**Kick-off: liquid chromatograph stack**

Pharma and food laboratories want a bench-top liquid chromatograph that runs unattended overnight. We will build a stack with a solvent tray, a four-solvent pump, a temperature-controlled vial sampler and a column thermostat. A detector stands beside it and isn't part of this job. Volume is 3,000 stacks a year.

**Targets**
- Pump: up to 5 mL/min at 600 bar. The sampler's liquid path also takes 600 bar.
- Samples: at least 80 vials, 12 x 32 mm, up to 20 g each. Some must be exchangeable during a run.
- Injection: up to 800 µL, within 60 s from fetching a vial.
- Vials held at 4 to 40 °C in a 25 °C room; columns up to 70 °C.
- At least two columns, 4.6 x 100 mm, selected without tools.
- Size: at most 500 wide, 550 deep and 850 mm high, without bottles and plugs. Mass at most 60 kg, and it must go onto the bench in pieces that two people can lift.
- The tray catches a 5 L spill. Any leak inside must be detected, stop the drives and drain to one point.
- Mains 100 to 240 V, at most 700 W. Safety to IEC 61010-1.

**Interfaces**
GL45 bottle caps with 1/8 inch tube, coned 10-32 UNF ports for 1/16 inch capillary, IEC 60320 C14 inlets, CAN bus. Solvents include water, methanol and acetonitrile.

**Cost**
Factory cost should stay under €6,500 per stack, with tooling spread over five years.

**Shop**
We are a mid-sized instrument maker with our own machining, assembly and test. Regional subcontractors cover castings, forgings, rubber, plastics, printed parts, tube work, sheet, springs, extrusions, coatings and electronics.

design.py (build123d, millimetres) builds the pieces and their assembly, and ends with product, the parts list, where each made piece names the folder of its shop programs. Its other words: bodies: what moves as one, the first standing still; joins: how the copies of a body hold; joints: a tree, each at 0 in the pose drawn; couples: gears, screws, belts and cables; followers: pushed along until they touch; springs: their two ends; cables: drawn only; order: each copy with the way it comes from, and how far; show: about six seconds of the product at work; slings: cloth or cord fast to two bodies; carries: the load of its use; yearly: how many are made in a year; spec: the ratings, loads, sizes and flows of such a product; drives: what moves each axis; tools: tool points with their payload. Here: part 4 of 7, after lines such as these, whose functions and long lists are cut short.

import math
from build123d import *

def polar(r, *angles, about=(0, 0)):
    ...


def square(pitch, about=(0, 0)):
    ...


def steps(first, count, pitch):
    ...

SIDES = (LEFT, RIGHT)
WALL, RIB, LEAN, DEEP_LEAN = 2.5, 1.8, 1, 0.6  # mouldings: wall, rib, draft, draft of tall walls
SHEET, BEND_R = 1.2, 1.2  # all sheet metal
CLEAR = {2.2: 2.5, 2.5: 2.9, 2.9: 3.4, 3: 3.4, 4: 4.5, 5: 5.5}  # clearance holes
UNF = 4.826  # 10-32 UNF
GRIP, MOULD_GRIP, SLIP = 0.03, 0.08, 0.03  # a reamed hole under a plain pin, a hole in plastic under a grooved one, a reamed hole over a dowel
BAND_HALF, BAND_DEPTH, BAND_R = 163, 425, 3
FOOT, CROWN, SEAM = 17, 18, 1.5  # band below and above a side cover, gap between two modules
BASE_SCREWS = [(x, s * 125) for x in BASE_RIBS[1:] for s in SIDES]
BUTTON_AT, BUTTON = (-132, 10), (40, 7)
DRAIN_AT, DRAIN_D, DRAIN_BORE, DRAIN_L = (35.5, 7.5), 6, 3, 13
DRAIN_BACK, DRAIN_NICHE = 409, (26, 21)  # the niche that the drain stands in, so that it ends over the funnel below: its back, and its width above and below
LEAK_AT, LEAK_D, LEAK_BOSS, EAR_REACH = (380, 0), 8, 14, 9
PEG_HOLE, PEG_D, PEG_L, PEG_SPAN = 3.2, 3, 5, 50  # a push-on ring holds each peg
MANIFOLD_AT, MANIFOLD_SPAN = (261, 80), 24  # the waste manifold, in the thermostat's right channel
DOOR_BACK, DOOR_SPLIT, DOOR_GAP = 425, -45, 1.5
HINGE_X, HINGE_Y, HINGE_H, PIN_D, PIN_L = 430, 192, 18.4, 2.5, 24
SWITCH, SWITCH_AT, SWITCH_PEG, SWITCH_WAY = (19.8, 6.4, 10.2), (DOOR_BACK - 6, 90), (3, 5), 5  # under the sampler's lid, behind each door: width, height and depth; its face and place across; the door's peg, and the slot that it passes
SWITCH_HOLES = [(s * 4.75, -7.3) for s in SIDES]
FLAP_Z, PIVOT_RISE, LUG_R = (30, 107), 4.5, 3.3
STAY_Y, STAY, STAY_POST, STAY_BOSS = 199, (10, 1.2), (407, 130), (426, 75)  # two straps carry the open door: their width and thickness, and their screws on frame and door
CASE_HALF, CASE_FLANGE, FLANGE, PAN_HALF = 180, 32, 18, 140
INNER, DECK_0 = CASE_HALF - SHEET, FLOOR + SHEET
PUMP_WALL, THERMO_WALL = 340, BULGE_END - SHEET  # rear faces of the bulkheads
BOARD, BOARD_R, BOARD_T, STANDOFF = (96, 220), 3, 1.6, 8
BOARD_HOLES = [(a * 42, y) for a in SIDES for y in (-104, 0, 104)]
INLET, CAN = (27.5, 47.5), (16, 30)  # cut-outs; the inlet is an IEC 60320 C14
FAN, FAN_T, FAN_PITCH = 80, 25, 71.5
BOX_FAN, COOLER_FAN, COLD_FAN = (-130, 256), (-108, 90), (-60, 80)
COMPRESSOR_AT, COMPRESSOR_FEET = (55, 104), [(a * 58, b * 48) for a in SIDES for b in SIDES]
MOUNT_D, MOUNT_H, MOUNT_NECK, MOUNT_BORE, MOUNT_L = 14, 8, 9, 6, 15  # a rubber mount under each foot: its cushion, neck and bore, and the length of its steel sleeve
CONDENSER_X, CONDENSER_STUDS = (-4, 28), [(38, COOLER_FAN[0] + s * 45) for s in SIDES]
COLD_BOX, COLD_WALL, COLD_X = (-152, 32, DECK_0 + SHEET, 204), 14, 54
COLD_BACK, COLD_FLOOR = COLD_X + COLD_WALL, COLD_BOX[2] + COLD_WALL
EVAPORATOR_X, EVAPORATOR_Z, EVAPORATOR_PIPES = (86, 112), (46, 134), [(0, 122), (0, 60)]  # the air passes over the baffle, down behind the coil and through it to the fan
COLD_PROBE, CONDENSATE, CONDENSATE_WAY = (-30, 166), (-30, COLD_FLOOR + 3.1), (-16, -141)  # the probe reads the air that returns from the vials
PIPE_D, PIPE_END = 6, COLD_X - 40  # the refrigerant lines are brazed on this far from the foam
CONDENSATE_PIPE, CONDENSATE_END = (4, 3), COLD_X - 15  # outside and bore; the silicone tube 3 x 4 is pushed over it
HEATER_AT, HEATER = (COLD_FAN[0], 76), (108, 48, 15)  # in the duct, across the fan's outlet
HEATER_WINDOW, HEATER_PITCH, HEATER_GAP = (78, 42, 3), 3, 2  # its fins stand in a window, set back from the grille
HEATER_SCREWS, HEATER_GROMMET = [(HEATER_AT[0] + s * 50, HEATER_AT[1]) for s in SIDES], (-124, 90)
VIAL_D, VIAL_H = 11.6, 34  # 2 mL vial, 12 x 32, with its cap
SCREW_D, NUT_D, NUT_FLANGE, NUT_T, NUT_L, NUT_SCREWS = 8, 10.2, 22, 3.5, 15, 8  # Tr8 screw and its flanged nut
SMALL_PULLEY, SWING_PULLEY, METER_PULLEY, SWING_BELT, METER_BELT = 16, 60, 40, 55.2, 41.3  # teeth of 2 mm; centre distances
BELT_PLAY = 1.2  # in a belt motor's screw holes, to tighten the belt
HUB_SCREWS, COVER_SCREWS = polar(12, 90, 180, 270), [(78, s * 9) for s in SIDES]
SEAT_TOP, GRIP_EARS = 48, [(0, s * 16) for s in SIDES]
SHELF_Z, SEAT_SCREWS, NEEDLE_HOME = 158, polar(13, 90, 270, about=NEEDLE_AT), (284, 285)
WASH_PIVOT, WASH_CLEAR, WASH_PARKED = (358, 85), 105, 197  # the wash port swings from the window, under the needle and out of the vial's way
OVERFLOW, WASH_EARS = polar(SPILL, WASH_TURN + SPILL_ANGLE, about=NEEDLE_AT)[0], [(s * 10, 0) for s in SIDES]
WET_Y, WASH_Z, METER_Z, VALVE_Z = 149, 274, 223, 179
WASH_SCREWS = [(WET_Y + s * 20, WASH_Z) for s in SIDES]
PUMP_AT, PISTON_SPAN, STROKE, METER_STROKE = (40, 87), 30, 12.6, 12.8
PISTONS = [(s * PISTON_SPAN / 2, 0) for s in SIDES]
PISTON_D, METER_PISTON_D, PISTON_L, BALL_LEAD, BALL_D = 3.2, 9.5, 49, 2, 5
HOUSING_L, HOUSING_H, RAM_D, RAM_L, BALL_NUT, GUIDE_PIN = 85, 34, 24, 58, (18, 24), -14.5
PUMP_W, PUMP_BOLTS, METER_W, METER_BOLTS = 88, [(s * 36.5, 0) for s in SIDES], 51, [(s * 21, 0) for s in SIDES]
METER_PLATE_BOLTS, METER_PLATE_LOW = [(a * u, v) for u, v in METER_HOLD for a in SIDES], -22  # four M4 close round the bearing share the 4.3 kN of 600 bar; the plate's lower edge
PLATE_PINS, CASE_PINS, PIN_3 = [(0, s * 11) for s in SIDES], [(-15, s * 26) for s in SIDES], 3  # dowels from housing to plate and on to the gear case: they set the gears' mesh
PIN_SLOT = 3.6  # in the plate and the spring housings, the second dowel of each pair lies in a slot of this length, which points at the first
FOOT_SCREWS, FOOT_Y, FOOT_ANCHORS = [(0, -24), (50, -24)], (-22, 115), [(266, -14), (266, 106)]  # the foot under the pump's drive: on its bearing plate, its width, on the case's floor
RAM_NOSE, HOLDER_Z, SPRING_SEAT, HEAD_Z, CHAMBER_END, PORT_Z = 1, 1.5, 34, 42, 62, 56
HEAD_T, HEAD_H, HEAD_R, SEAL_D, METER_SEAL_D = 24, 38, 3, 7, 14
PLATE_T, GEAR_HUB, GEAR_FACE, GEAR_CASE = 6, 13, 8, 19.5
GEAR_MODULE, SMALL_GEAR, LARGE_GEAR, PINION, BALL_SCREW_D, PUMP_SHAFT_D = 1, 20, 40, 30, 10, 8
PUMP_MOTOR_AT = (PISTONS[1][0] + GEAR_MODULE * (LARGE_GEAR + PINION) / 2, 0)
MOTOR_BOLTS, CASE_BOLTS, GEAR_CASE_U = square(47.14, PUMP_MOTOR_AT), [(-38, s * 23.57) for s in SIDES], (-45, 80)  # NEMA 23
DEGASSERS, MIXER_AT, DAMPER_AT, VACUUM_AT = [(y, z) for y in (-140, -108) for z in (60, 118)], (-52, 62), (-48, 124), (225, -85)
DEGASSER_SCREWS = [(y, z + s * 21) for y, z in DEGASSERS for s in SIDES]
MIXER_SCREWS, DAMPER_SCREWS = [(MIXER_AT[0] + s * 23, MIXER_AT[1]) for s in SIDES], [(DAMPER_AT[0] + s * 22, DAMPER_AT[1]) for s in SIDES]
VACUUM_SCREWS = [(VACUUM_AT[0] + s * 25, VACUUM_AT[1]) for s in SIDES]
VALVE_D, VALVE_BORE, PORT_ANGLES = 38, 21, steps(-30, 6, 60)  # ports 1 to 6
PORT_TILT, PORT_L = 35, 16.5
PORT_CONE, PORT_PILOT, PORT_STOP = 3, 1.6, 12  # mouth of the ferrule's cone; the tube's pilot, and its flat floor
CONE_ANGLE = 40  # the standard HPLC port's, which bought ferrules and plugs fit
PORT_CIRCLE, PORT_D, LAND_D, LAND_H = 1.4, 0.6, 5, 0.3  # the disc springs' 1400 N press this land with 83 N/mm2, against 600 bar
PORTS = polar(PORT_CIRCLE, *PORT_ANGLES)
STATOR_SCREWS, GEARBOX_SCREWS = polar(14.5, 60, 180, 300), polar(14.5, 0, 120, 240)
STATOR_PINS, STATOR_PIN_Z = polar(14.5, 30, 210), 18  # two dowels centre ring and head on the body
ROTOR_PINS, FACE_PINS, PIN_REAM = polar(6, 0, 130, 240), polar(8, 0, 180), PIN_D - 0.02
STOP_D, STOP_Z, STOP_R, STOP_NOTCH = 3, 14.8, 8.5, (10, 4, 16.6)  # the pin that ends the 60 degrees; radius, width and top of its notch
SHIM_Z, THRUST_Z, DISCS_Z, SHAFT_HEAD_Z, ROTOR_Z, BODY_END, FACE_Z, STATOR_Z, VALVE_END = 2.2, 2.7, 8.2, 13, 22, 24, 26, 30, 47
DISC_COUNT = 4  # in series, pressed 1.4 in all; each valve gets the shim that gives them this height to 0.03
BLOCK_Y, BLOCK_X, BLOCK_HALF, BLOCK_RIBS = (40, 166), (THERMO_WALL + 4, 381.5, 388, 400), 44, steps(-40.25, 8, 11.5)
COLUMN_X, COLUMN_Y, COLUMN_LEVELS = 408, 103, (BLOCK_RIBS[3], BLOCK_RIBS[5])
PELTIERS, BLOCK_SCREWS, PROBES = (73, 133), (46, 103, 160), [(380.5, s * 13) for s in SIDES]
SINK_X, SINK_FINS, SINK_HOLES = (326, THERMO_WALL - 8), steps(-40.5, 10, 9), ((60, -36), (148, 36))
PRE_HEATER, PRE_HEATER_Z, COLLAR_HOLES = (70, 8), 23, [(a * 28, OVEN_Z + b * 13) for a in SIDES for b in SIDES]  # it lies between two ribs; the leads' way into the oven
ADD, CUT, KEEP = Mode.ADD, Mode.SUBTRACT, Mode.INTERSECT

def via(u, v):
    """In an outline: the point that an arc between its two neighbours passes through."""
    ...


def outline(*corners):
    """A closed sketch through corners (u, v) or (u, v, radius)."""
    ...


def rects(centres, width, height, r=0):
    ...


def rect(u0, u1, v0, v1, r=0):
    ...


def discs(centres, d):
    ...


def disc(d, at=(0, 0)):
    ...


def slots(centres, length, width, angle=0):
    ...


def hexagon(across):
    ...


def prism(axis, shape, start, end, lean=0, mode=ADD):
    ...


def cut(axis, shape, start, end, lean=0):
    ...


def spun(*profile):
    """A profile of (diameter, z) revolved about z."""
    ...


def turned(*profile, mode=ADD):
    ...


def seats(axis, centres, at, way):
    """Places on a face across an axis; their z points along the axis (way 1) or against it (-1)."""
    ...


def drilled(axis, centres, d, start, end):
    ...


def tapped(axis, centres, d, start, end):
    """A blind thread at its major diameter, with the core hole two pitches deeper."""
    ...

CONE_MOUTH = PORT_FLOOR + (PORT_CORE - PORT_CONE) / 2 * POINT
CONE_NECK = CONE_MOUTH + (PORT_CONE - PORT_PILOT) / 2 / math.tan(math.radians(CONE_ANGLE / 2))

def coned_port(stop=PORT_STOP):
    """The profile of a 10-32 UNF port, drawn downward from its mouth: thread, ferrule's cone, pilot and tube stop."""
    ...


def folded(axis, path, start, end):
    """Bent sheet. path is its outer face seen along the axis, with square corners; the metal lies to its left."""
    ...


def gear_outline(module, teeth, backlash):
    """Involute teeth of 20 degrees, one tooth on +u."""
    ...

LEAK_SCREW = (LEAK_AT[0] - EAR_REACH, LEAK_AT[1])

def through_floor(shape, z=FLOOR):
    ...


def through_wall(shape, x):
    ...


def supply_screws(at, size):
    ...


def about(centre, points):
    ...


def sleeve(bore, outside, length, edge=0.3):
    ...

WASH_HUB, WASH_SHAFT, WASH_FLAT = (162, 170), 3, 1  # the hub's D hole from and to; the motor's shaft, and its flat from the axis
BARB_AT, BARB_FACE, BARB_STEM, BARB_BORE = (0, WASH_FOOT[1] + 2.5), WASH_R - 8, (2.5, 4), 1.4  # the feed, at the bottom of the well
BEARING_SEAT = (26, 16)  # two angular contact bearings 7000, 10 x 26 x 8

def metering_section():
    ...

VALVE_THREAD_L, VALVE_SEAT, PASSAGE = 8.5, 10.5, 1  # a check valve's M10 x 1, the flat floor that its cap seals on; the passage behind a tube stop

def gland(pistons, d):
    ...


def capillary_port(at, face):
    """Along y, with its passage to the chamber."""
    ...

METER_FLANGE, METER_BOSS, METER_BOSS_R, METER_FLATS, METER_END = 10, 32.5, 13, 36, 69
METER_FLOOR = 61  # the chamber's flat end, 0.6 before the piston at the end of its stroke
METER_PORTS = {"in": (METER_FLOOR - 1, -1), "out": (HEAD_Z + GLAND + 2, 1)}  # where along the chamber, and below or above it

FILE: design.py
def make_metering_head():
    """The eluent comes in below at the chamber's end, sweeps its whole length and leaves on top beside the seal, with any air."""
    with BuildPart() as head:
        prism("z", metering_section(), HEAD_Z, HEAD_Z + METER_FLANGE)
        prism("z", rects([(0, 0)], METER_BOSS, METER_FLATS, METER_BOSS_R), HEAD_Z + METER_FLANGE, METER_END)
        gland([(0, 0)], METER_SEAL_D)
        cut("z", disc(METER_PISTON_D + 0.3), HEAD_Z, METER_FLOOR)
        cut("z", discs(METER_BOLTS, CLEAR[5]), HEAD_Z, HEAD_Z + METER_FLANGE)
        for z, s in METER_PORTS.values():
            capillary_port((0, z), s * METER_FLATS / 2)
    return head.part


SET_SCREW_Z, BACKLASH = 9.5, 0.06
GEAR_NOSE = [(14, 0), (14, -1), (17, -1), (17, -GEAR_HUB)]


def gear(teeth, bore):
    """Drawn from the hub's nose, which bears on a bearing's inner ring; the set screw lies along y."""
    with BuildPart() as wheel:
        prism("z", gear_outline(GEAR_MODULE, teeth, BACKLASH), -GEAR_HUB, -GEAR_HUB - GEAR_FACE)
        turned((0, 0), *GEAR_NOSE, (0, -GEAR_HUB))
        cut("z", disc(bore), 0, -GEAR_HUB - GEAR_FACE)
        cut("y", disc(3, (0, -SET_SCREW_Z)), 0, 9)
    return wheel.part


def make_small_gear():
    return gear(SMALL_GEAR, BALL_SCREW_D)


def make_large_gear():
    return gear(LARGE_GEAR, BALL_SCREW_D)


def make_motor_pinion():
    return gear(PINION, PUMP_SHAFT_D)


def gear_case_plan(gap=0):
    return rect(GEAR_CASE_U[0] + gap, GEAR_CASE_U[1] - gap, gap - 30, 30 - gap, 6.5 - gap)


def make_pump_bearing_plate():
    with BuildPart() as plate:
        prism("z", gear_case_plan(), -PLATE_T, 0)
        cut("z", discs(PISTONS, 22) + disc(18.4, PUMP_MOTOR_AT) + discs(PUMP_BOLTS, CLEAR[4]), -PLATE_T, 0)
        cut("z", discs(MOTOR_BOLTS + CASE_BOLTS, 4) + discs(FOOT_SCREWS, 3), -PLATE_T, 0)
        for hole, slot in (PLATE_PINS, CASE_PINS):
            cut("z", disc(PIN_3 + SLIP, hole) + slots([slot], PIN_SLOT, PIN_3 + SLIP, 90), -PLATE_T, 0)
    return plate.part


MOTOR_PILOT, PILOT_SEAT = 38.1, 38.15  # NEMA 23


def make_gear_case(cast=False):
    """A die casting between the bearing plate and the motor. cast: before the motor's seat and the dowel holes are cut, in one set-up."""
    floor, (left, right) = WALL - GEAR_CASE, GEAR_CASE_U
    bosses = [rect(u - 4 - 9 * (u < left + 9), u + 4 + 9 * (u > right - 9), v - math.copysign(4, v), 2 * v, 3.9) for u, v in MOTOR_BOLTS + CASE_BOLTS]
    bosses += [rect(u - 3, u + 3, v - math.copysign(3, v), 2 * v, 2.9) for u, v in CASE_PINS]
    with BuildPart() as cover:
        prism("z", gear_case_plan(), 0, -GEAR_CASE, 1.2)
        cut("z", gear_case_plan(2.6) - bosses, 0, floor, 2.4)
        cut("z", discs(MOTOR_BOLTS + CASE_BOLTS, 5.6), -GEAR_CASE, 0, 1.5)
        if cast:
            cut("z", disc(PILOT_SEAT - 0.5, PUMP_MOTOR_AT), floor, -GEAR_CASE, 4)
        else:
            cut("z", disc(PILOT_SEAT, PUMP_MOTOR_AT), floor, -GEAR_CASE)
            drilled("z", CASE_PINS, PIN_3 - GRIP, 0, -6)
    return cover.part


def make_drive_foot():
    """Stands on the case's floor, under the pump's bearing plate."""
    plate = PUMP_WALL - HOUSING_L
    with BuildPart() as foot:
        folded("y", [(plate, PUMP_AT[1] - HOUSING_H / 2 - 1), (plate, DECK_0), (plate + FLANGE, DECK_0)], *FOOT_Y)
        through_wall(discs(about(PUMP_AT, FOOT_SCREWS), CLEAR[3]), plate)
        through_floor(discs(FOOT_ANCHORS, CLEAR[2.9]), DECK_0)
    return foot.part


METER_MOTOR_SCREWS = square(31, (0, METER_BELT))  # NEMA 17


PULLEY_SPACER = 4


def make_pulley_spacer():
    """Brings the pulley's set screw out from under the bearing plate."""
    return sleeve(BALL_SCREW_D + 0.1, 14, PULLEY_SPACER)


def make_metering_bearing_plate():
    with BuildPart() as plate:
        prism("z", rect(-METER_W / 2 - 1, METER_W / 2 + 1, METER_PLATE_LOW, METER_BELT + 22, 4), -PLATE_T, 0)
        cut("z", disc(22) + disc(22 + BELT_PLAY, (0, METER_BELT)) + discs(METER_PLATE_BOLTS, CLEAR[4]) + discs(METER_MOTOR_SCREWS, 3 + BELT_PLAY), -PLATE_T, 0)
    return plate.part


# ================================================================ six-port valve, along +z
def ring_profile(start, end, *inside):
    return (VALVE_D - 1, start), (VALVE_D, start + 0.5), (VALVE_D, end - 0.5), (VALVE_D - 1, end), *inside


def make_valve_body():
    with BuildPart() as body:
        turned(*ring_profile(0, BODY_END, (VALVE_BORE, BODY_END), (VALVE_BORE, SHIM_Z), (13, SHIM_Z), (13, 0)))
        tapped("z", STATOR_SCREWS, 4, BODY_END, BODY_END - 8)
        cut("z", discs(GEARBOX_SCREWS, CLEAR[3]), 0, BODY_END)
        cut("z", discs(GEARBOX_SCREWS, 6), BODY_END - 4, BODY_END)
        drilled("z", STATOR_PINS, PIN_REAM, BODY_END, STATOR_PIN_Z - 1)
        cut("y", disc(STOP_D - GRIP, (0, STOP_Z)), 0, VALVE_D / 2)
    return body.part


TANG, TANG_SLOT, TANG_DEPTH, SHAFT_FOOT = 4, 4.05, 6, 2.2  # the gear motor's two flats


def valve_shaft_profile():
    d, foot = VALVE_BORE - 0.06, SHAFT_FOOT
    return [(0, foot), (9, foot), (10, foot + 0.5), (10, SHAFT_HEAD_Z), (d - 0.6, SHAFT_HEAD_Z), (d, SHAFT_HEAD_Z + 0.3), (d, ROTOR_Z - 0.3), (d - 0.6, ROTOR_Z), (0, ROTOR_Z)]


def arc_slots(r, starts, width, span=60):
    with BuildSketch() as sketch:
        for start in starts:
            with BuildLine(mode=Mode.PRIVATE) as path:
                CenterArc((0, 0), r, start, span)
            SlotArc(path.edge(), width)
    return sketch.sketch


def stop_notch():
    return arc_slots(STOP_NOTCH[0], [30], STOP_NOTCH[1])


def make_valve_shaft():
    with BuildPart() as shaft:
        turned(*valve_shaft_profile())
        cut("z", rects([(0, 0)], 12, TANG_SLOT), SHAFT_FOOT, SHAFT_FOOT + TANG_DEPTH)
        cut("z", stop_notch(), SHAFT_HEAD_Z, STOP_NOTCH[2])
        drilled("z", ROTOR_PINS, PIN_REAM, ROTOR_Z, ROTOR_Z - 4.6)
    return shaft.part


ROTOR_D, GROOVE_W, GROOVE_DEPTH = 18, 0.4, 0.3


def make_rotor_seal():
    """PEEK, lapped; it is bought with the stator face. Each groove joins two neighbouring ports."""
    with BuildPart() as seal:
        prism("z", disc(ROTOR_D), ROTOR_Z, FACE_Z)
        cut("z", arc_slots(PORT_CIRCLE, PORT_ANGLES[::2], GROOVE_W), FACE_Z - GROOVE_DEPTH, FACE_Z)
        cut("z", discs(ROTOR_PINS, PIN_D + 0.1), ROTOR_Z, ROTOR_Z + 2.4)
    return seal.part


def make_stator_ring():
    with BuildPart() as ring:
        turned(*ring_profile(BODY_END, STATOR_Z, (22, STATOR_Z), (22, FACE_Z), (19, FACE_Z), (19, BODY_END)))
        cut("z", discs(STATOR_SCREWS, CLEAR[4]) + discs(STATOR_PINS, PIN_D + SLIP), BODY_END, STATOR_Z)
    return ring.part


PORT_MOUTHS = [Rot(0, 0, angle) * Pos(PORT_CIRCLE, 0, STATOR_Z) * Rot(0, PORT_TILT, 0) * Pos(0, 0, PORT_L) for angle in PORT_ANGLES]


def stator_profile(stock=0):
    """Its cone lies square to the six ports. stock: left on the sealing face, which is ground once the passages are drilled."""
    mouth, slope = PORT_MOUTHS[0].position, math.tan(math.radians(PORT_TILT))
    r = math.hypot(mouth.X, mouth.Y)
    rim, top = mouth.Z - (VALVE_D / 2 - r) * slope, 2 * (r - (VALVE_END - mouth.Z) / slope)
    return [(0, STATOR_Z - stock), (VALVE_D - 1 - 2 * stock, STATOR_Z - stock), (VALVE_D, STATOR_Z + 0.5), (VALVE_D, rim), (top, VALVE_END), (0, VALVE_END)]


STATOR_SEAT = STATOR_Z + 8  # under the screws' heads


def make_stator_head():
    hole = spun((0, 0.5), (UNF, 0.5), *coned_port()[2:-1], (PORT_D, -PORT_STOP), (PORT_D, -PORT_L - 0.5), (0, -PORT_L - 0.5))
    with BuildPart() as head:
        turned(*stator_profile())
        add([mouth * hole for mouth in PORT_MOUTHS], mode=CUT)
        cut("z", discs(STATOR_SCREWS, CLEAR[4]), STATOR_Z, VALVE_END)
        cut("z", discs(STATOR_SCREWS, 7.4), STATOR_SEAT, VALVE_END)
        drilled("z", FACE_PINS, PIN_REAM, STATOR_Z, STATOR_Z + 4.6)
        drilled("z", STATOR_PINS, PIN_D + SLIP, STATOR_Z, STATOR_Z + 5)
    return head.part


# ================================================================ column thermostat, drawn about the valve's height
def comb(start, end, levels, thickness):
    """Corners of ribs that stand from x = start to end, from the lowest up."""
    return [corner for z in levels for corner in ((start, z - thickness / 2), (end, z - thickness / 2, 0.6), (end, z + thickness / 2, 0.6), (start, z + thickness / 2))]


def block_section():
    back, plate, face, tip = BLOCK_X
    return outline((back, 21, 1), (back, -21, 1), (plate, -21), (plate, -BLOCK_HALF, 1), (face, -BLOCK_HALF, 1), *comb(face, tip, BLOCK_RIBS, 3), (face, BLOCK_HALF, 1), (plate, BLOCK_HALF, 1), (plate, 21))


def make_thermal_block():
    with BuildPart() as block:
        prism("y", block_section(), *BLOCK_Y)
        cut("x", discs([(y, 0) for y in BLOCK_SCREWS], CLEAR[4]), BLOCK_X[0], BLOCK_X[2])
        cut("x", discs([(y, s * PRE_HEATER_Z) for y in PELTIERS for s in SIDES], 3), BLOCK_X[1], BLOCK_X[2])
        drilled("y", PROBES, 4.1, BLOCK_Y[0], BLOCK_Y[0] + 12)
    return block.part


def sink_section():
    tip, root = SINK_X
    return outline((THERMO_WALL, 43, 1), (THERMO_WALL, -43, 1), (root, -43, 0.6), *comb(root, tip, SINK_FINS, 2), (root, 43, 0.6))


def make_heat_sink():
    """Its fins run across, so that the air leaves through the side cover's bulge"""
    with BuildPart() as sink:
        prism("y", sink_section(), *BLOCK_Y)
        cut("x", discs([(y, 0) for y in BLOCK_SCREWS], 4) + discs(SINK_HOLES, 3), SINK_X[1], THERMO_WALL)
    return sink.part


# ================================================================ boards
def sockets(*names):
    """A row of keyed sockets along a board's front half."""
    return dict(zip(names, steps(-SOCKET_PITCH * (len(names) - 1) / 2, len(names), SOCKET_PITCH)))


SOCKET_X, SOCKET_PITCH, SOCKET_H, REAR_SOCKETS = 24, 12, 6, {"supply": (-34, -86), "CAN": (-34, 86)}
SECOND_ROW = {name: (-21, y) for name, y in zip(("probe", "left drawer", "right drawer", "metering home", "doors"), steps(-78, 5, SOCKET_PITCH))}  # on the sampler's board, behind the drivers
SOCKETS = {
    "Thermostat": sockets("left fan", "button", "leak", "left Peltiers", "left cut-out", "left probe", "valve", "right probe", "right cut-out", "right Peltiers", "light", "right fan"),
    "Sampler": sockets("heater", "compressor", "cooler fan", "box fan", "X home", "cold fan", "arm", "button", "leak", "X motor", "needle motor", "needle home", "valve", "metering", "wash", "light", "wash port"),
    "Pump": sockets("button", "leak", "vacuum", "mixer", "pressure", "fan", "motor", "light"),
}


def board():
    with BuildPart() as plate:
        prism("z", rects([(0, 0)], *BOARD, BOARD_R), 0, BOARD_T)
        cut("z", discs(BOARD_HOLES, 3.2), 0, BOARD_T)
    return plate.part


def make_pump_board():
    return board()


def make_sampler_board():
    return board()


def make_thermostat_board():
    return board()


# ================================================================ bought parts: fasteners and bearings
CAP_HEADS = {2.5: (4.5, 2), 3: (5.5, 2.5), 4: (7, 3), 5: (8.5, 4)}  # ISO 4762: head and key
PAN_HEADS = {2.2: (4.2, 1.8), 2.9: (5.5, 2.4), 3: (5.6, 2.4), 5: (7, 1.6)}  # head and its height
WASHER_M4 = (4.3, 12, 1)  # ISO 7093: bore, outside, thickness
BEARINGS = {7000: (10, 15.1, 15.7, 26, 8), 6800: (10, 12.9, 13.4, 19, 5)}  # the two rings' diameters, width


def tube(bore, outside, start, end):
    with BuildPart() as ring:
        turned((bore, start), (outside, start), (outside, end), (bore, end))
    return ring.part


def cap_screw(d, length):
    head, key = CAP_HEADS[d]
    with BuildPart() as screw:
        turned((0, -length), (d - 0.7, -length), (d, 0.35 - length), (d, 0), (head, 0), (head, d - 0.3), (head - 0.6, d), (0, d))
        cut("z", hexagon(key), d / 2, d)
    return screw.part


def pan_screw(d, length, pointed=True):
    head, high = PAN_HEADS[d]
    tip = ((0.6, -length), (d, 0.8 * d - length)) if pointed else ((d - 0.7, -length), (d, 0.35 - length))
    with BuildPart() as screw:
        turned((0, -length), *tip, (d, 0), (head, 0), (head, 0.55 * high), (0.65 * head, high), (0, high))
        cut("z", rects([(0, 0)], head / 2, 0.7) + rects([(0, 0)], 0.7, head / 2), 0.45 * high, high)
    return screw.part


def set_screw(length):
    with BuildPart() as screw:
        turned((0, -length), (2.3, -length), (3, 0.35 - length), (3, 0), (0, 0))
        cut("z", hexagon(1.5), -1.5, 0)
    return screw.part


def dowel(d, length, edge=None):
    edge = edge or d / 10
    with BuildPart() as pin:
        turned((0, 0), (d - 2 * edge, 0), (d, edge), (d, length - edge), (d - 2 * edge, length), (0, length))
    return pin.part


def make_lock_nut():
    with BuildPart() as nut:
        prism("z", hexagon(7) - disc(4), 0, 3.2)
        turned((4, 3.2), (6.6, 3.2), (6.6, 4.5), (5.6, 5), (4, 5))
    return nut.part


def make_ball():
    with BuildPart() as ball:
        Sphere(BALL_D / 2)
    return ball.part


def inner_ring(size):
    return tube(*BEARINGS[size][:2], 0, BEARINGS[size][4])


def outer_ring(size):
    return tube(*BEARINGS[size][2:4], 0, BEARINGS[size][4])


def bush(rod_d, length, flange):
    """Sold 0.05 over size, for a reamed hole."""
    with BuildPart() as part:
        turned((rod_d + 0.05, 1), (flange, 1), (flange, 0), (rod_d + 2.05, 0), (rod_d + 2.05, 1.5 - length), (rod_d + 1.4, 1 - length), (rod_d + 0.05, 1 - length))
    return part.part


DISC_H, THRUST_SPLIT = (SHAFT_HEAD_Z - DISCS_Z) / DISC_COUNT, (THRUST_Z + DISCS_Z) / 2


def make_disc_spring():
    """DIN 2093 A 20, as loaded."""
    with BuildPart() as spring:
        turned((20, 0), (20, 1.1), (10.2, DISC_H), (10.2, DISC_H - 1.1))
    return spring.part


LIP, LIP_PRELOAD = 0.45, 0.15


def lip_seal(rod_d, bore, width):
    """A U open toward the pressure, its lips as they stand before they are fitted."""
    inner, outer, heel = rod_d + 0.1, bore - 0.1, width / 2
    with BuildPart() as seal:
        turned((inner, 0), (outer, 0), (outer, heel), (bore + 2 * LIP_PRELOAD, width - 0.4), (outer, width), (outer - 2 * LIP, width), (outer - 2 * LIP, heel),
               (inner + 2 * LIP, heel), (inner + 2 * LIP, width), (inner, width), (rod_d - 2 * LIP_PRELOAD, width - 0.4), (inner, heel))
    return seal.part


def grommet(hole, bore, lip):
    with BuildPart() as ring:
        turned((bore, -lip), (hole + 2, -lip), (hole + 2, 0), (hole, 0), (hole, SHEET), (hole + 2, SHEET), (hole + 2, SHEET + lip), (bore, SHEET + lip))
    return ring.part


def make_door_stay():
    """It hangs in a loop while the door is shut, and is taut when the door lies level."""
    (wide, t), (rear, top), (front, eye), pivot = STAY, STAY_POST, STAY_BOSS, FOOT + PIVOT_RISE
    r, taut = (front - rear) / 2, math.dist(STAY_POST, (HINGE_X + eye - pivot, pivot + HINGE_X - front))
    bight = (top + eye + math.pi * (r - t / 2) - taut) / 2
    with BuildPart() as strap:
        prism("y", outline((rear, top + 6), (rear, bight), via(rear + r, bight - r), (front, bight), (front, eye + 6), (front - t, eye + 6), (front - t, bight), via(rear + r, bight - r + t), (rear + t, bight), (rear + t, top + 6)),
              -wide / 2, wide / 2)
        cut("x", disc(CLEAR[2.9], (0, top)), rear, rear + t)
        cut("x", disc(CLEAR[2.9], (0, eye)), front - t, front)
    return strap.part


def make_push_on_ring():
    with BuildPart() as ring:
        turned((6.5, 0), (6.5, 0.25), (4.6, 0.25), (PEG_D - 0.1, 1), (PEG_D - 0.1, 0.7), (4.4, 0))
    return ring.part


# ================================================================ bought parts: motors and drives
# side, length, encoder, pitch of the screws, their thread, shaft
X_MOTOR, LIFT_MOTOR, SWING_MOTOR, METER_MOTOR = (42.3, 40, 12, 31, 3, SCREW_D), (35, 28, 10, 26, 3, SCREW_D), (28, 26, 8, 23, 2.5, 5), (42.3, 34, 12, 31, 3, 5)
X_SCREW_L, Z_SCREW_L, LIFT_SCREW_L, TAP_DEPTH = 230, 124, 160, 4.5
PUMP_MOTOR, GEARBOX, GRIP_MOTOR = (56.4, 41, 14), (36, 30), (25, 16, 3)


def motor_case(side, start, end):
    half, corner = side / 2, side / 10
    prism("z", outline(*[(a * u, b * v) for a, b in ((1, 1), (-1, 1), (-1, -1), (1, -1)) for u, v in ((half, half - corner), (half - corner, half))[:: a * b]]), start, end)
    prism("y", rects([(0, end + 4)], 14, 7), 1 - half, -half - 4)  # socket


def stepper(side, length, encoder, pitch, thread, shaft):
    """The flange lies on z = 0, the body below; its socket looks along -y."""
    with BuildPart() as motor:
        motor_case(side, 0, -length)
        prism("z", disc(22), 0, 2)
        prism("z", disc(side - 6), -length, -length - encoder)
        cut("z", discs(square(pitch), thread), 0, -TAP_DEPTH)
        cut("z", disc(shaft + 0.06), 2, -length)
    return motor.part


def motor_shaft(d, start, end, flat=0):
    with BuildPart() as shaft:
        turned((0, start + 0.1), (d, start + 0.1), (d, end - 0.5), (d - 1, end), (0, end))
        if flat:
            cut("z", rect(-d, d, d / 2 - 0.5, d), end - flat, end)
    return shaft.part


def make_lead_nut():
    """The flange lies above z = 0, the barrel below."""
    with BuildPart() as nut:
        turned((SCREW_D, NUT_T), (NUT_FLANGE, NUT_T), (NUT_FLANGE, 0), (NUT_D, 0), (NUT_D, NUT_T - NUT_L), (SCREW_D, NUT_T - NUT_L))
        cut("z", discs(polar(NUT_SCREWS, 0, 90, 180, 270), 3.5), 0, NUT_T)
    return nut.part


def make_pump_motor():
    side, length, encoder = PUMP_MOTOR
    bolts = [(u - PUMP_MOTOR_AT[0], v) for u, v in MOTOR_BOLTS]
    with BuildPart() as motor:
        prism("z", rects([(0, 0)], side, side, 4.6), 0, -5)
        prism("z", disc(side), -5, -length)
        prism("z", disc(MOTOR_PILOT), 0, 1.6)
        prism("z", disc(40), -length, -length - encoder)
        prism("y", rects([(0, 4 - length)], 14, 7), 2 - side / 2, -side / 2 - 4)
        cut("z", discs(bolts, 5), 0, -5)
        cut("z", disc(8.06), 1.6, -length)
    return motor.part


def make_valve_motor():
    """A stepper with its encoder, behind a planetary gearbox."""
    (d, length), (side, long, encoder) = GEARBOX, LIFT_MOTOR[:3]
    with BuildPart() as motor:
        prism("z", disc(d), 0, -length)
        prism("z", disc(12.95), 0, 2.2)
        motor_case(side, -length, -length - long)
        prism("z", disc(side - 6), -length - long, -length - long - encoder)
        cut("z", discs(GEARBOX_SCREWS, 3), 0, -6)
        cut("z", disc(8.06), 2.2, -12)
    return motor.part


def make_valve_motor_shaft():
    with BuildPart() as shaft:
        prism("z", disc(8), -11.9, SHEET + 2)
        prism("z", disc(8) & rects([(0, 0)], 9, TANG), SHEET + 2, SHEET + 2 + TANG_DEPTH)
    return shaft.part


def make_grip_motor():
    """Its shaft stands out behind the encoder, where the anvil bears while the pinion is pressed on"""
    d, length, encoder = GRIP_MOTOR
    with BuildPart() as motor:
        prism("z", disc(d), 0, -length)
        prism("z", disc(d - 5), -length, -length - encoder)
        prism("z", slots([(0, 0)], 2 * GRIP_EARS[1][1] + 7, 8, 90) - discs(GRIP_EARS, 3.2), 0, -1)
        prism("z", disc(9.95), 0, 0.9)
        cut("z", disc(3.06), 0.9, -length - encoder)
    return motor.part


SCREW_COLLAR, SCREW_TAIL, SCREW_TIP = BEARING_SEAT[1] - HOUSING_L, -HOUSING_L - GEAR_HUB - GEAR_FACE, -26


def ram_screw():
    with BuildPart() as screw:
        turned((0, SCREW_TAIL), (9, SCREW_TAIL), (10, SCREW_TAIL + 0.5), (10, SCREW_COLLAR), (13, SCREW_COLLAR), (13, SCREW_COLLAR + 2), (10, SCREW_COLLAR + 2), (10, SCREW_TIP), (0, SCREW_TIP))
        cut("z", rect(-5, 5, 4.5, 6), SCREW_TAIL, -HOUSING_L - 2)
    return screw.part


PULLEY_FACE, SMALL_HUB, METER_HUB = 7, 6, 8.5


def tip_d(teeth):
    """GT2: the diameter over a pulley's teeth."""
    return 2 * teeth / math.pi - 0.508


def pulley(teeth, bore, hub_d=0, hub=0):
    """The hub's end lies on z = 0; its set screw lies along y."""
    flange = round(tip_d(teeth) + 3.5)
    with BuildPart() as wheel:
        prism("z", disc(tip_d(teeth)) - discs(polar(tip_d(teeth) / 2 - 0.1, *steps(0, teeth, 360 / teeth)), 1.3), hub + 1, hub + 1 + PULLEY_FACE)
        for z in (hub, hub + 1 + PULLEY_FACE):
            prism("z", disc(flange), z, z + 1)
        if hub:
            prism("z", disc(hub_d), 0, hub)
            cut("y", disc(3, (0, hub / 2)), 0, hub_d)
        else:
            cut("z", discs(HUB_SCREWS, 3), 0, PULLEY_FACE + 2)
        cut("z", disc(bore), 0, hub + PULLEY_FACE + 2)
    return wheel.part


def belt(teeth, span):
    """GT2, 6 wide: round the large pulley at the origin and the small one at x = -span."""
    large, small = tip_d(teeth) / 2, tip_d(SMALL_PULLEY) / 2
    slant = 90 + math.degrees(math.asin((large - small) / span))

    def loop(out):
        (a, b), (c, d) = polar(large + out, slant, -slant), polar(small + out, slant, -slant, about=(-span, 0))
        return outline(a, via(large + out, 0), b, d, via(-span - small - out, 0), c)

    line = loop(0.254).wire()
    count, first = round(line.length / 2), line.param_at_point((large + 0.254, 0, 0))
    land = loop(-0.1).wire()
    ribs = [tuple(land.closest_points(line.position_at((first + k / count) % 1))[0])[:2] for k in range(count)]
    with BuildPart() as band:
        prism("z", loop(0.63) - loop(0) + discs(ribs, 1.1), -3, 3)
    return band.part


def make_wash_pump():
    """Its flange lies on z = 0, the motor below; the tube's two nipples look along -y."""
    with BuildPart() as pump:
        prism("z", slots([(0, 0)], 49, 12) - discs([(y - WET_Y, 0) for y, _ in WASH_SCREWS], CLEAR[2.9]), 0, 2)
        prism("z", disc(32), 0, 20)
        prism("z", disc(28), 0, -32)
        prism("y", discs([(s * 9, 12) for s in SIDES], 4), -10, -19)
        cut("z", disc(24), 6, 20)
        cut("z", disc(4.06), 6, -10)
    return pump.part


WASH_MOTOR = (15, 26)


def make_wash_port_motor():
    """Its flange lies under z = 0."""
    d, length = WASH_MOTOR
    with BuildPart() as motor:
        prism("z", disc(d), 0, -length)
        prism("z", slots([(0, 0)], 26, 6) - discs(WASH_EARS, 2.5), 0, -5)
        prism("z", disc(5.9), 0, SHEET)
        cut("z", disc(WASH_SHAFT + 0.06), SHEET, -10)
    return motor.part


def make_wash_port_shaft():
    with BuildPart() as shaft:
        prism("z", disc(WASH_SHAFT), -9.9, WASH_HUB[0] - SHELF_Z)
        prism("z", (disc(WASH_SHAFT) & rect(-2, 2, -2, WASH_FLAT)).rotate(Axis.Z, WASH_PARKED), WASH_HUB[0] - SHELF_Z, WASH_HUB[1] - SHELF_Z)
    return shaft.part


def make_wash_rotor():
    with BuildPart() as rotor:
        prism("z", disc(4), -9.9, 19)
        prism("z", disc(22), 6.2, 8)
        prism("z", discs(polar(7.5, 90, 210, 330), 7), 8, 18)
    return rotor.part


# ================================================================ bought parts: the way of the liquid
FITTING_L, CHECK_VALVE_L, PURGE_L, NIPPLE_L = 6, 20, 36, 10  # how far each stands out
DEGASSER, MIXER_NOSE, DAMPER, VACUUM_PUMP = (26, 52, 70), 12, (50, 60), (70, 40, 45)
DEGASSER_PORTS, MIXER_PORTS, DAMPER_PORTS = [(0, s * 9) for s in SIDES], polar(12, 45, 135, 225, 315), [(s * 10, 0) for s in SIDES]
COLUMN_D, COLUMN_L = 6.35, 124


def valve_stem(bore):
    """M10 x 1, and the PEEK cap that seals on the port's flat floor."""
    turned((bore, 1), (10, 1), (10, 1 - VALVE_THREAD_L), (8.6, 1 - VALVE_THREAD_L), (8.6, 0.5 - VALVE_SEAT), (5, 0.5 - VALVE_SEAT), (5, -VALVE_SEAT), (bore, -VALVE_SEAT))


NUT_THREAD, CAPILLARY_END = 4.7, 1.59  # how deep a fitting's nut goes in; 1/16 inch


def fitting_nut(bore):
    """Nut, swaged ferrule and the capillary's 1/16 inch end, which stands on the tube stop."""
    slope = 2 * math.tan(math.radians(CONE_ANGLE / 2))
    with BuildPart() as nut:
        turned((bore, 1), (UNF, 1), (UNF, -NUT_THREAD), (PORT_CONE + 0.4, -NUT_THREAD), (PORT_CONE + 0.4, 0.4 / slope - CONE_MOUTH), (PORT_PILOT + 0.2, 0.2 / slope - CONE_NECK),
               (CAPILLARY_END, 0.2 / slope - CONE_NECK), (CAPILLARY_END, -PORT_STOP), (bore, -PORT_STOP))
        prism("z", hexagon(6.35) - disc(bore) if bore else hexagon(6.35), 1, FITTING_L)
    return nut.part


BARB_L = 6


def make_hose_barb():
    d, deep = BARB_STEM
    with BuildPart() as barb:
        turned((BARB_BORE, -deep), (d - 0.4, -deep), (d, 0.4 - deep), (d, 0), (3.2, 0), (3.2, 1), (2, 1), (2, 3), (2.6, 3), (1.8, BARB_L), (BARB_BORE, BARB_L))
    return barb.part


def make_twin_nipple():
    """The stack's lowest drain, drawn like the single one."""
    outlets = [(s * 5.5, 0) for s in SIDES]
    with BuildPart() as nipple:
        turned((0, 0), (DRAIN_D - 0.4, 0), (DRAIN_D, 0.6), (DRAIN_D, WALL + 1), (0, WALL + 1))
        prism("z", slots([(0, 0)], 17.4, 6.4), WALL + 1, WALL + 7)
        prism("z", discs(outlets, 5.2), WALL + 7, DRAIN_L + 3)
        cut("z", disc(DRAIN_BORE), 0, WALL + 3)
        cut("z", slots([(0, 0)], 14.4, 3.4), WALL + 2.5, WALL + 5.5)
        cut("z", discs(outlets, DRAIN_BORE), WALL + 3, DRAIN_L + 3)
    return nipple.part


MANIFOLD, MANIFOLD_INLETS = (36, 16, 8), steps(-12, 3, 12)


def make_waste_manifold():
    """Its back lies on z = 0: three inlets look along +y, and the outlet for the waste bottle's hose along -y."""
    wide, high, deep = MANIFOLD
    inlets, outlet = [(x, deep / 2) for x in MANIFOLD_INLETS], (0, deep / 2)
    with BuildPart() as manifold:
        prism("z", rects([(0, 0)], wide, high, 3), 0, deep)
        prism("z", discs([(s * MANIFOLD_SPAN / 2, 0) for s in SIDES], PEG_D), 0, -PEG_L)
        prism("y", discs(inlets, 5), 0, high / 2 + NIPPLE_L)
        prism("y", disc(7, outlet), 0, -high / 2 - NIPPLE_L)
        cut("z", rects([(0, 0)], wide - 5, high - 6), 1.5, deep - 1.5)
        cut("y", discs(inlets, 3), 0, high / 2 + NIPPLE_L)
        cut("y", disc(4.6, outlet), 0, -high / 2 - NIPPLE_L)
    return manifold.part


def make_pre_heater():
    """A capillary cast into an aluminium bar, which lies along y on z = 0."""
    long, side = PRE_HEATER
    with BuildPart() as bar:
        prism("z", rects([(0, 0)], side, long, 1), 0, side)
        cut("z", discs([(0, y - COLUMN_Y) for y in PELTIERS], CLEAR[3]), 0, side)
    return bar.part


def make_check_valve():
    with BuildPart() as valve:
        valve_stem(1.5)
        prism("z", hexagon(14) - disc(1.5), 1, CHECK_VALVE_L - 6)
        prism("z", hexagon(6.35) - disc(1.5), CHECK_VALVE_L - 6, CHECK_VALVE_L)
    return valve.part


def make_stator_face():
    """Ceramic, faced with PEEK toward the head: a lapped land on each side."""
    with BuildPart() as face:
        prism("z", disc(21.9), FACE_Z + LAND_H, STATOR_Z - LAND_H)
        prism("z", disc(LAND_D), FACE_Z, STATOR_Z)
        cut("z", discs(PORTS, PORT_D), FACE_Z, STATOR_Z)
        cut("z", discs(FACE_PINS, PIN_D + 0.05), STATOR_Z - 2.4, STATOR_Z)
    return face.part


def make_purge_valve():
    """Its outlet looks along x, its waste outlet the other way."""
    with BuildPart() as valve:
        valve_stem(1.5)
        prism("z", hexagon(14), 1, 16)
        prism("x", disc(4, (0, 12)), 0, -11)
        prism("z", disc(19) - discs(polar(10.3, *steps(0, 12, 30)), 3), 16, PURGE_L)
        prism("x", disc(6, (0, 8)), 0, 13)
        cut("z", disc(1.5), 8, 0)
        cut("x", disc(1.5, (0, 8)), 0, 13)
    return valve.part


def nipples(centres, start):
    prism("z", discs(centres, 6.5), start, start + NIPPLE_L)
    cut("z", discs(centres, 1.5), start, start + NIPPLE_L)


def make_degasser():
    wide, high, deep = DEGASSER
    with BuildPart() as chamber:
        prism("z", rects([(0, 0)], wide, high, 4), 0, -deep)
        prism("z", slots([(0, 0)], 28.6, 10.6, 90), 0, 4)
        nipples(DEGASSER_PORTS, 4)
        cut("z", discs([(0, z - DEGASSERS[0][1]) for _, z in DEGASSER_SCREWS[:2]], 3), 0, -8)
    return chamber.part


def make_mixing_valve():
    with BuildPart() as valve:
        prism("z", rects([(0, 0)], 56, 44, 4), 0, -12)
        prism("z", discs(square(21), 19), -12, -48)
        prism("z", disc(35.6), 0, MIXER_NOSE)
        nipples([*MIXER_PORTS, (0, 0)], MIXER_NOSE)
        cut("z", discs([(y - MIXER_AT[0], 0) for y, _ in MIXER_SCREWS], 3), 0, -8)
    return valve.part


def make_damper():
    with BuildPart() as damper:
        prism("z", disc(DAMPER[0]), 0, -DAMPER[1])
        prism("z", slots([(0, 0)], 30.6, 10.6), 0, 4)
        nipples(DAMPER_PORTS, 4)
        cut("z", discs([(y - DAMPER_AT[0], 0) for y, _ in DAMPER_SCREWS], 3), 0, -8)
    return damper.part


def make_vacuum_pump():
    long, wide, high = VACUUM_PUMP
    with BuildPart() as pump:
        prism("z", rects([(0, 0)], long, wide, 3), 0, 8)
        prism("z", rect(0, long / 2, -wide / 2, wide / 2, 3), 8, high)
        prism("x", disc(30, (0, 25)), 0, -long / 2)
        cut("z", discs([(x - VACUUM_AT[0], 0) for x, _ in VACUUM_SCREWS], 3), 0, 7)
    return pump.part


def make_column():
    with BuildPart() as column:
        prism("z", disc(COLUMN_D), -COLUMN_L / 2, COLUMN_L / 2)
        for s in SIDES:
            prism("z", hexagon(9.5), s * (COLUMN_L / 2 - 22), s * (COLUMN_L / 2 - 6))
    return column.part

def make_column_clip():
    """Drawn about the column; its legs grip a rib of the block."""
    tip = BLOCK_X[3] - COLUMN_X
    with BuildPart() as clip:
        shape = disc(COLUMN_D + 1.2) + rect(tip, -3, -0.6, 0.6) + rect(tip - 7, tip + 0.8, -2.1, 2.1)
        prism("y", shape - disc(COLUMN_D) - rect(0, 5, -2.6, 2.6) - rect(tip - 8, tip, -1.5, 1.5), -5, 5)
    return clip.part


def make_vial():
    with BuildPart() as vial:
        turned((0, 0), (VIAL_D, 0, 1), (VIAL_D, 24, 1), (8.6, 26), (8.6, 32), (6, 32), (6, 25), (9.6, 23), (9.6, 1), (0, 1))
    return vial.part


def make_vial_cap():
    with BuildPart() as cap:
        turned((8.6, 27), (10.8, 27), (10.8, VIAL_H, 0.6), (5.5, VIAL_H), (5.5, 32), (8.6, 32))
    return cap.part


BOTTLE_CAP_H = 26


def make_bottle_cap():
    with BuildPart() as cap:
        turned((46, 0), (53, 0), (53, BOTTLE_CAP_H, 3), (3.4, BOTTLE_CAP_H), (3.4, BOTTLE_CAP_H - 4), (46, BOTTLE_CAP_H - 4))
    return cap.part


# ================================================================ bought parts: electrics and cooling
INLET_DEPTH, CAN_DEPTH, CAN_PROUD, BUTTON_DEPTH, SENSOR_L, PROBE_L, PELTIER = 24, 12, 15, 12, 4, 16, (40, 4)
JUNCTION, EAR_T = (30, 14, 14), 1.5
COMPRESSOR, CONDENSER = (96, 118, 4), (112, 34, 146)  # can, its height and its foot; width, lower and upper edge


def power_supply(long, wide, high):
    """Its bottom lies on z = 0; mains at +x, 24 V at -x."""
    with BuildPart() as supply:
        prism("z", rects([(0, 0)], long, wide, 1), 0, high)
        cut("z", rects([(s * long / 2, 0) for s in SIDES], 24, wide - 6), high - 10, high)  # terminals
        cut("z", slots([(x, 0) for x in steps(-60, 13, 10)], wide - 16, 3, 90), high - 1, high)
        cut("z", discs(supply_screws((0, 0), (long,)), 3), 0, 6)
    return supply.part


def panel_body(size, depth, wall=SHEET):
    """What lies behind the panel, with a catch on each side."""
    wide, high = size[0] - 0.2, size[1] - 0.2
    r, half = min(2, high / 8), min(4, high / 3)
    prism("z", rects([(0, 0)], wide, high, r), 0, -depth)
    for s in SIDES:
        prism("y", outline((s * (wide / 2 - 0.5), -wall - 0.05), (s * (wide / 2 + 0.6), -wall - 0.05), (s * (wide / 2 - 0.5), -wall - 7)), -half, half)


def make_mains_inlet():
    with BuildPart() as inlet:
        prism("z", rects([(0, 0)], 31, 51.5, 2), 0, 3)
        panel_body(INLET, INLET_DEPTH)
        cut("z", outline((-12.3, -21.8), (12.3, -21.8), (12.3, -10.2), (7.3, -5.2), (-7.3, -5.2), (-12.3, -10.2)), 3, -13.5)
        prism("z", rects([(-7, -15.5), (0, -11.5), (7, -15.5)], 2, 4), -13.5, 1.5)
        cut("z", rects([(0, 0.3)], 24, 8), 3, 2)  # fuse drawer
        prism("y", outline((-8.8, 3), (8.8, 3), (8.8, 6.5), (0, 4), (-8.8, 3.8)), 7.7, 20.3)  # rocker
    return inlet.part


def make_can_socket():
    with BuildPart() as socket:
        prism("z", rects([(0, 0)], CAN[0] + 4, CAN[1] + 14, 3), 0, CAN_PROUD, 8)
        panel_body(CAN, CAN_DEPTH)
        cut("z", rects([(0, s * 8) for s in SIDES], 8, 11.7), CAN_PROUD, 2)
    return socket.part


def make_earth_tag():
    with BuildPart() as tag:
        prism("z", disc(8.5) + rect(0, 9, -2, 2) - disc(4.3), 0, 0.8)
        prism("x", disc(4.4, (0, 2.2)), 8, 17)
    return tag.part


def panel_key(size, hole):
    with BuildPart() as key:
        prism("z", rects([(0, 0)], *size), 0, 0.6)
        panel_body(hole, BUTTON_DEPTH, WALL + 0.15)
    return key.part


def sensor_ear():
    prism("z", slots([(EAR_REACH / 2, 0)], EAR_REACH + 7, 7) - disc(CLEAR[2.9], (EAR_REACH, 0)), 0, EAR_T)


def make_leak_sensor():
    """Its bead hangs just above the pan's floor."""
    tip = SEAM + WALL + 0.5 - LEAK_BOSS
    with BuildPart() as sensor:
        turned((0, EAR_T), (LEAK_D, EAR_T), (LEAK_D, tip + 3), (2, tip + 3), (2, tip, 0.8), (0, tip))
        sensor_ear()
    return sensor.part


def make_heater():
    """The fan blows through its fins."""
    (wide, high, deep), (across, tall, recess) = HEATER, HEATER_WINDOW
    with BuildPart() as heater:
        prism("z", rects([(0, 0)], wide, high, 1), 0, deep)
        cut("z", rects([(0, 0)], across, tall), 0, recess)
        cut("z", rects([(y, 0) for y in steps((HEATER_PITCH - across) / 2, across // HEATER_PITCH, HEATER_PITCH)], HEATER_GAP, tall), recess, deep)
        cut("z", discs([(y - HEATER_AT[0], 0) for y, _ in HEATER_SCREWS], 3), 0, 6)
    return heater.part


def make_flex_junction():
    with BuildPart() as block:
        prism("z", rects([(0, 0)], *JUNCTION[:2], 1), 0, JUNCTION[2])
    return block.part


def make_light_barrier():
    with BuildPart() as sensor:
        turned((0, -SHEET), (4.8, -SHEET), (4.8, 0), (9, 0), (9, SENSOR_L), (0, SENSOR_L))
        sensor_ear()
    return sensor.part


def make_door_switch():
    """Drawn with its plunger pressed; the leads leave at its back."""
    wide, high, deep = SWITCH
    with BuildPart() as switch:
        prism("z", rects([(0, 0)], wide, high), 0, -deep)
        prism("z", disc(2), 0, DOOR_BACK - SWITCH_PEG[1] - SWITCH_AT[0])
        cut("y", discs(SWITCH_HOLES, CLEAR[2.2]), -high, high)
    return switch.part


def make_fan():
    """The air leaves at z = 0."""
    with BuildPart() as fan:
        prism("z", rects([(0, 0)], FAN, FAN, 4) - disc(76.4) - discs(square(FAN_PITCH), 4), 0, FAN_T)
        prism("z", disc(35), 0, FAN_T - 2)
        prism("z", rects([(0, 0)], 78, 3) + rects([(0, 0)], 3, 78), 0, 3)
        with Locations(*[Rot(0, 0, angle) * Pos(26, 0, 14) * Rot(40, 0, 0) for angle in steps(0, 7, 360 / 7)]):
            Box(21, 20, 1.2)
    return fan.part


def make_peltier():
    with BuildPart() as element:
        prism("z", rects([(0, 0)], PELTIER[0], PELTIER[0]), 0, PELTIER[1])
    return element.part


def make_compressor():
    d, high, foot = COMPRESSOR
    with BuildPart() as unit:
        prism("z", rects([(0, 0)], 130, 110, 7) - discs(COMPRESSOR_FEET, MOUNT_NECK), 0, foot)
        turned((0, foot), (d, foot), (d, high, 28), (0, high))
        prism("z", rect(-28, 28, -68, -40, 3), 24, 84)  # its driver
    return unit.part


def make_compressor_mount():
    """The nut bears on the sleeve inside it, so the foot touches only rubber."""
    lip = MOUNT_H + COMPRESSOR[2]
    with BuildPart() as mount:
        turned((MOUNT_BORE, 0), (MOUNT_D, 0, 1), (MOUNT_D, MOUNT_H), (MOUNT_NECK, MOUNT_H), (MOUNT_NECK, lip), (MOUNT_D - 2, lip), (MOUNT_D - 4, MOUNT_L), (MOUNT_BORE, MOUNT_L))
    return mount.part


def make_condenser():
    (rear, front), (wide, low, high), floor = CONDENSER_X, CONDENSER, DECK_0 + SHEET
    with BuildPart() as coil_block:
        prism("x", rect(-wide / 2, wide / 2, low, high), rear, front)
        cut("x", rects([(y, (low + high) / 2) for y in steps(-48, 17, 6)], 4, high - low - 16), rear, front)
        prism("y", outline((front - 2, low), (front - 2, floor), (front + 17, floor), (front + 17, floor + 2), (front, floor + 2), (front, low)), -wide / 2, wide / 2)
        cut("z", discs([(x, y - COOLER_FAN[0]) for x, y in CONDENSER_STUDS], 4.5), floor, floor + 2)
    return coil_block.part


def make_evaporator():
    """It stands in its drip pan, whose pipe leads out through the cold box's back."""
    (rear, front), (low, high) = EVAPORATOR_X, EVAPORATOR_Z
    left, right, floor = COLD_BOX[0] + COLD_WALL + 0.7, COLD_BOX[1] - COLD_WALL - 0.7, COLD_FLOOR + 0.6
    with BuildPart() as coil_block:
        prism("z", rect(rear - 8, front + 2, left, right), floor, low)
        cut("z", rect(rear - 7, front + 1, left + 1, right - 1), floor + 0.8, low)
        prism("x", rect(left, right, low - 1, high), rear, front)
        cut("x", rects([(y, (low + high) / 2) for y in steps(left + 8.5, 24, 6)], 4, high - low - 8), rear, front)
        prism("x", discs(EVAPORATOR_PIPES, PIPE_D), rear + 1, PIPE_END)
        prism("x", disc(CONDENSATE_PIPE[0], CONDENSATE), rear - 8, CONDENSATE_END)
        cut("x", disc(CONDENSATE_PIPE[1], CONDENSATE), rear - 6, CONDENSATE_END)
    return coil_block.part


# ================================================================ where the pieces go, and in which order
HERE, OVER = Location(), Rot(180, 0, 0)
UP, DOWN, FRONT, REAR = (0, 0, 1), (0, 0, -1), (1, 0, 0), (-1, 0, 0)
PLACES, BODIES, JOINS = {}, {"frame": []}, []
T6, T9 = "Tapping screw 2.9x6.5", "Tapping screw 2.9x9.5"


def spot(place, at=(0, 0, 0)):
    return [round(v, 2) for v in (place * Pos(at)).position]


def heading(place, way=UP):
    return [round(v, 4) + 0 for v in (place * Pos(way)).position - place.position]


def seat(axis, centre, at, way=1):
    return seats(axis, [centre], at, way)[0]


class Group:
    """Pieces that are put together on the bench, one after the other. They are placed from the group's frame."""

    def __init__(self, name, at, body="frame", steps=None):
        self.name, self.at, self.body, self.steps = name, at, body, [] if steps is None else steps

    def within(self, at, body="frame"):
        """The same group, for pieces that are placed from another frame."""
        return Group(self.name, at, body, self.steps)

    def copy(self, piece, place, body=None):
        PLACES.setdefault(piece, []).append(self.at * place)
        name = f"{piece}-{len(PLACES[piece])}"
        BODIES.setdefault(body or self.body, []).append(name)
        return name

    def put(self, piece, places=HERE, way=None, body=None, unit=(), travel=450, **joins):
        """Each copy comes from way, or along its own z. unit: the other parts that it is bought with, and their bodies. Returns the last copy."""
        for place in places if isinstance(places, list) else [places]:
            name = self.copy(piece, place, body)
            JOINS.extend([name, other, kind] for kind, other in joins.items())
            comes = heading(self.at, way) if way else heading(self.at * place)
            self.steps.append({"put": [name, *(self.copy(part, place, on) for part, on in unit)], "from": comes, "travel": travel} if self.steps or unit else {"put": [name]})
        return name

    def wind(self, piece, place, how="wound"):
        self.steps.append({"put": [self.copy(piece, place)], "in_place": how})

    def add(self, group, way, travel=450):
        self.steps += [{"group": group.name, "steps": group.steps}, {"put": ["@" + group.name], "from": heading(self.at, way), "travel": travel}]


def last(piece):
    return f"{piece}-{len(PLACES[piece])}"


def both_sides(centres, y=CASE_HALF):
    return [place for s in SIDES for place in seats("y", centres, s * y, s)]


# ---------------------------------------------------------------- what all modules share
def fit_base(module, nipple="Drain nipple"):
    pan = Group(f"{module.name} base", module.at)
    base = pan.put("Base")
    pan.put("Leak sensor", Pos(*LEAK_AT, LEAK_BOSS) * Rot(0, 0, 180))
    pan.put(T9, Pos(*LEAK_SCREW, LEAK_BOSS + EAR_T))
    pan.put("Power button", seat("x", BUTTON_AT, BAND_DEPTH - 0.1), snap=base)
    pan.put(nipple, seat("x", DRAIN_AT, DRAIN_BACK - WALL), weld=base)
    module.add(pan, DOWN)
    module.put(T9, seats("z", BASE_SCREWS, DECK_0, 1))
    return base
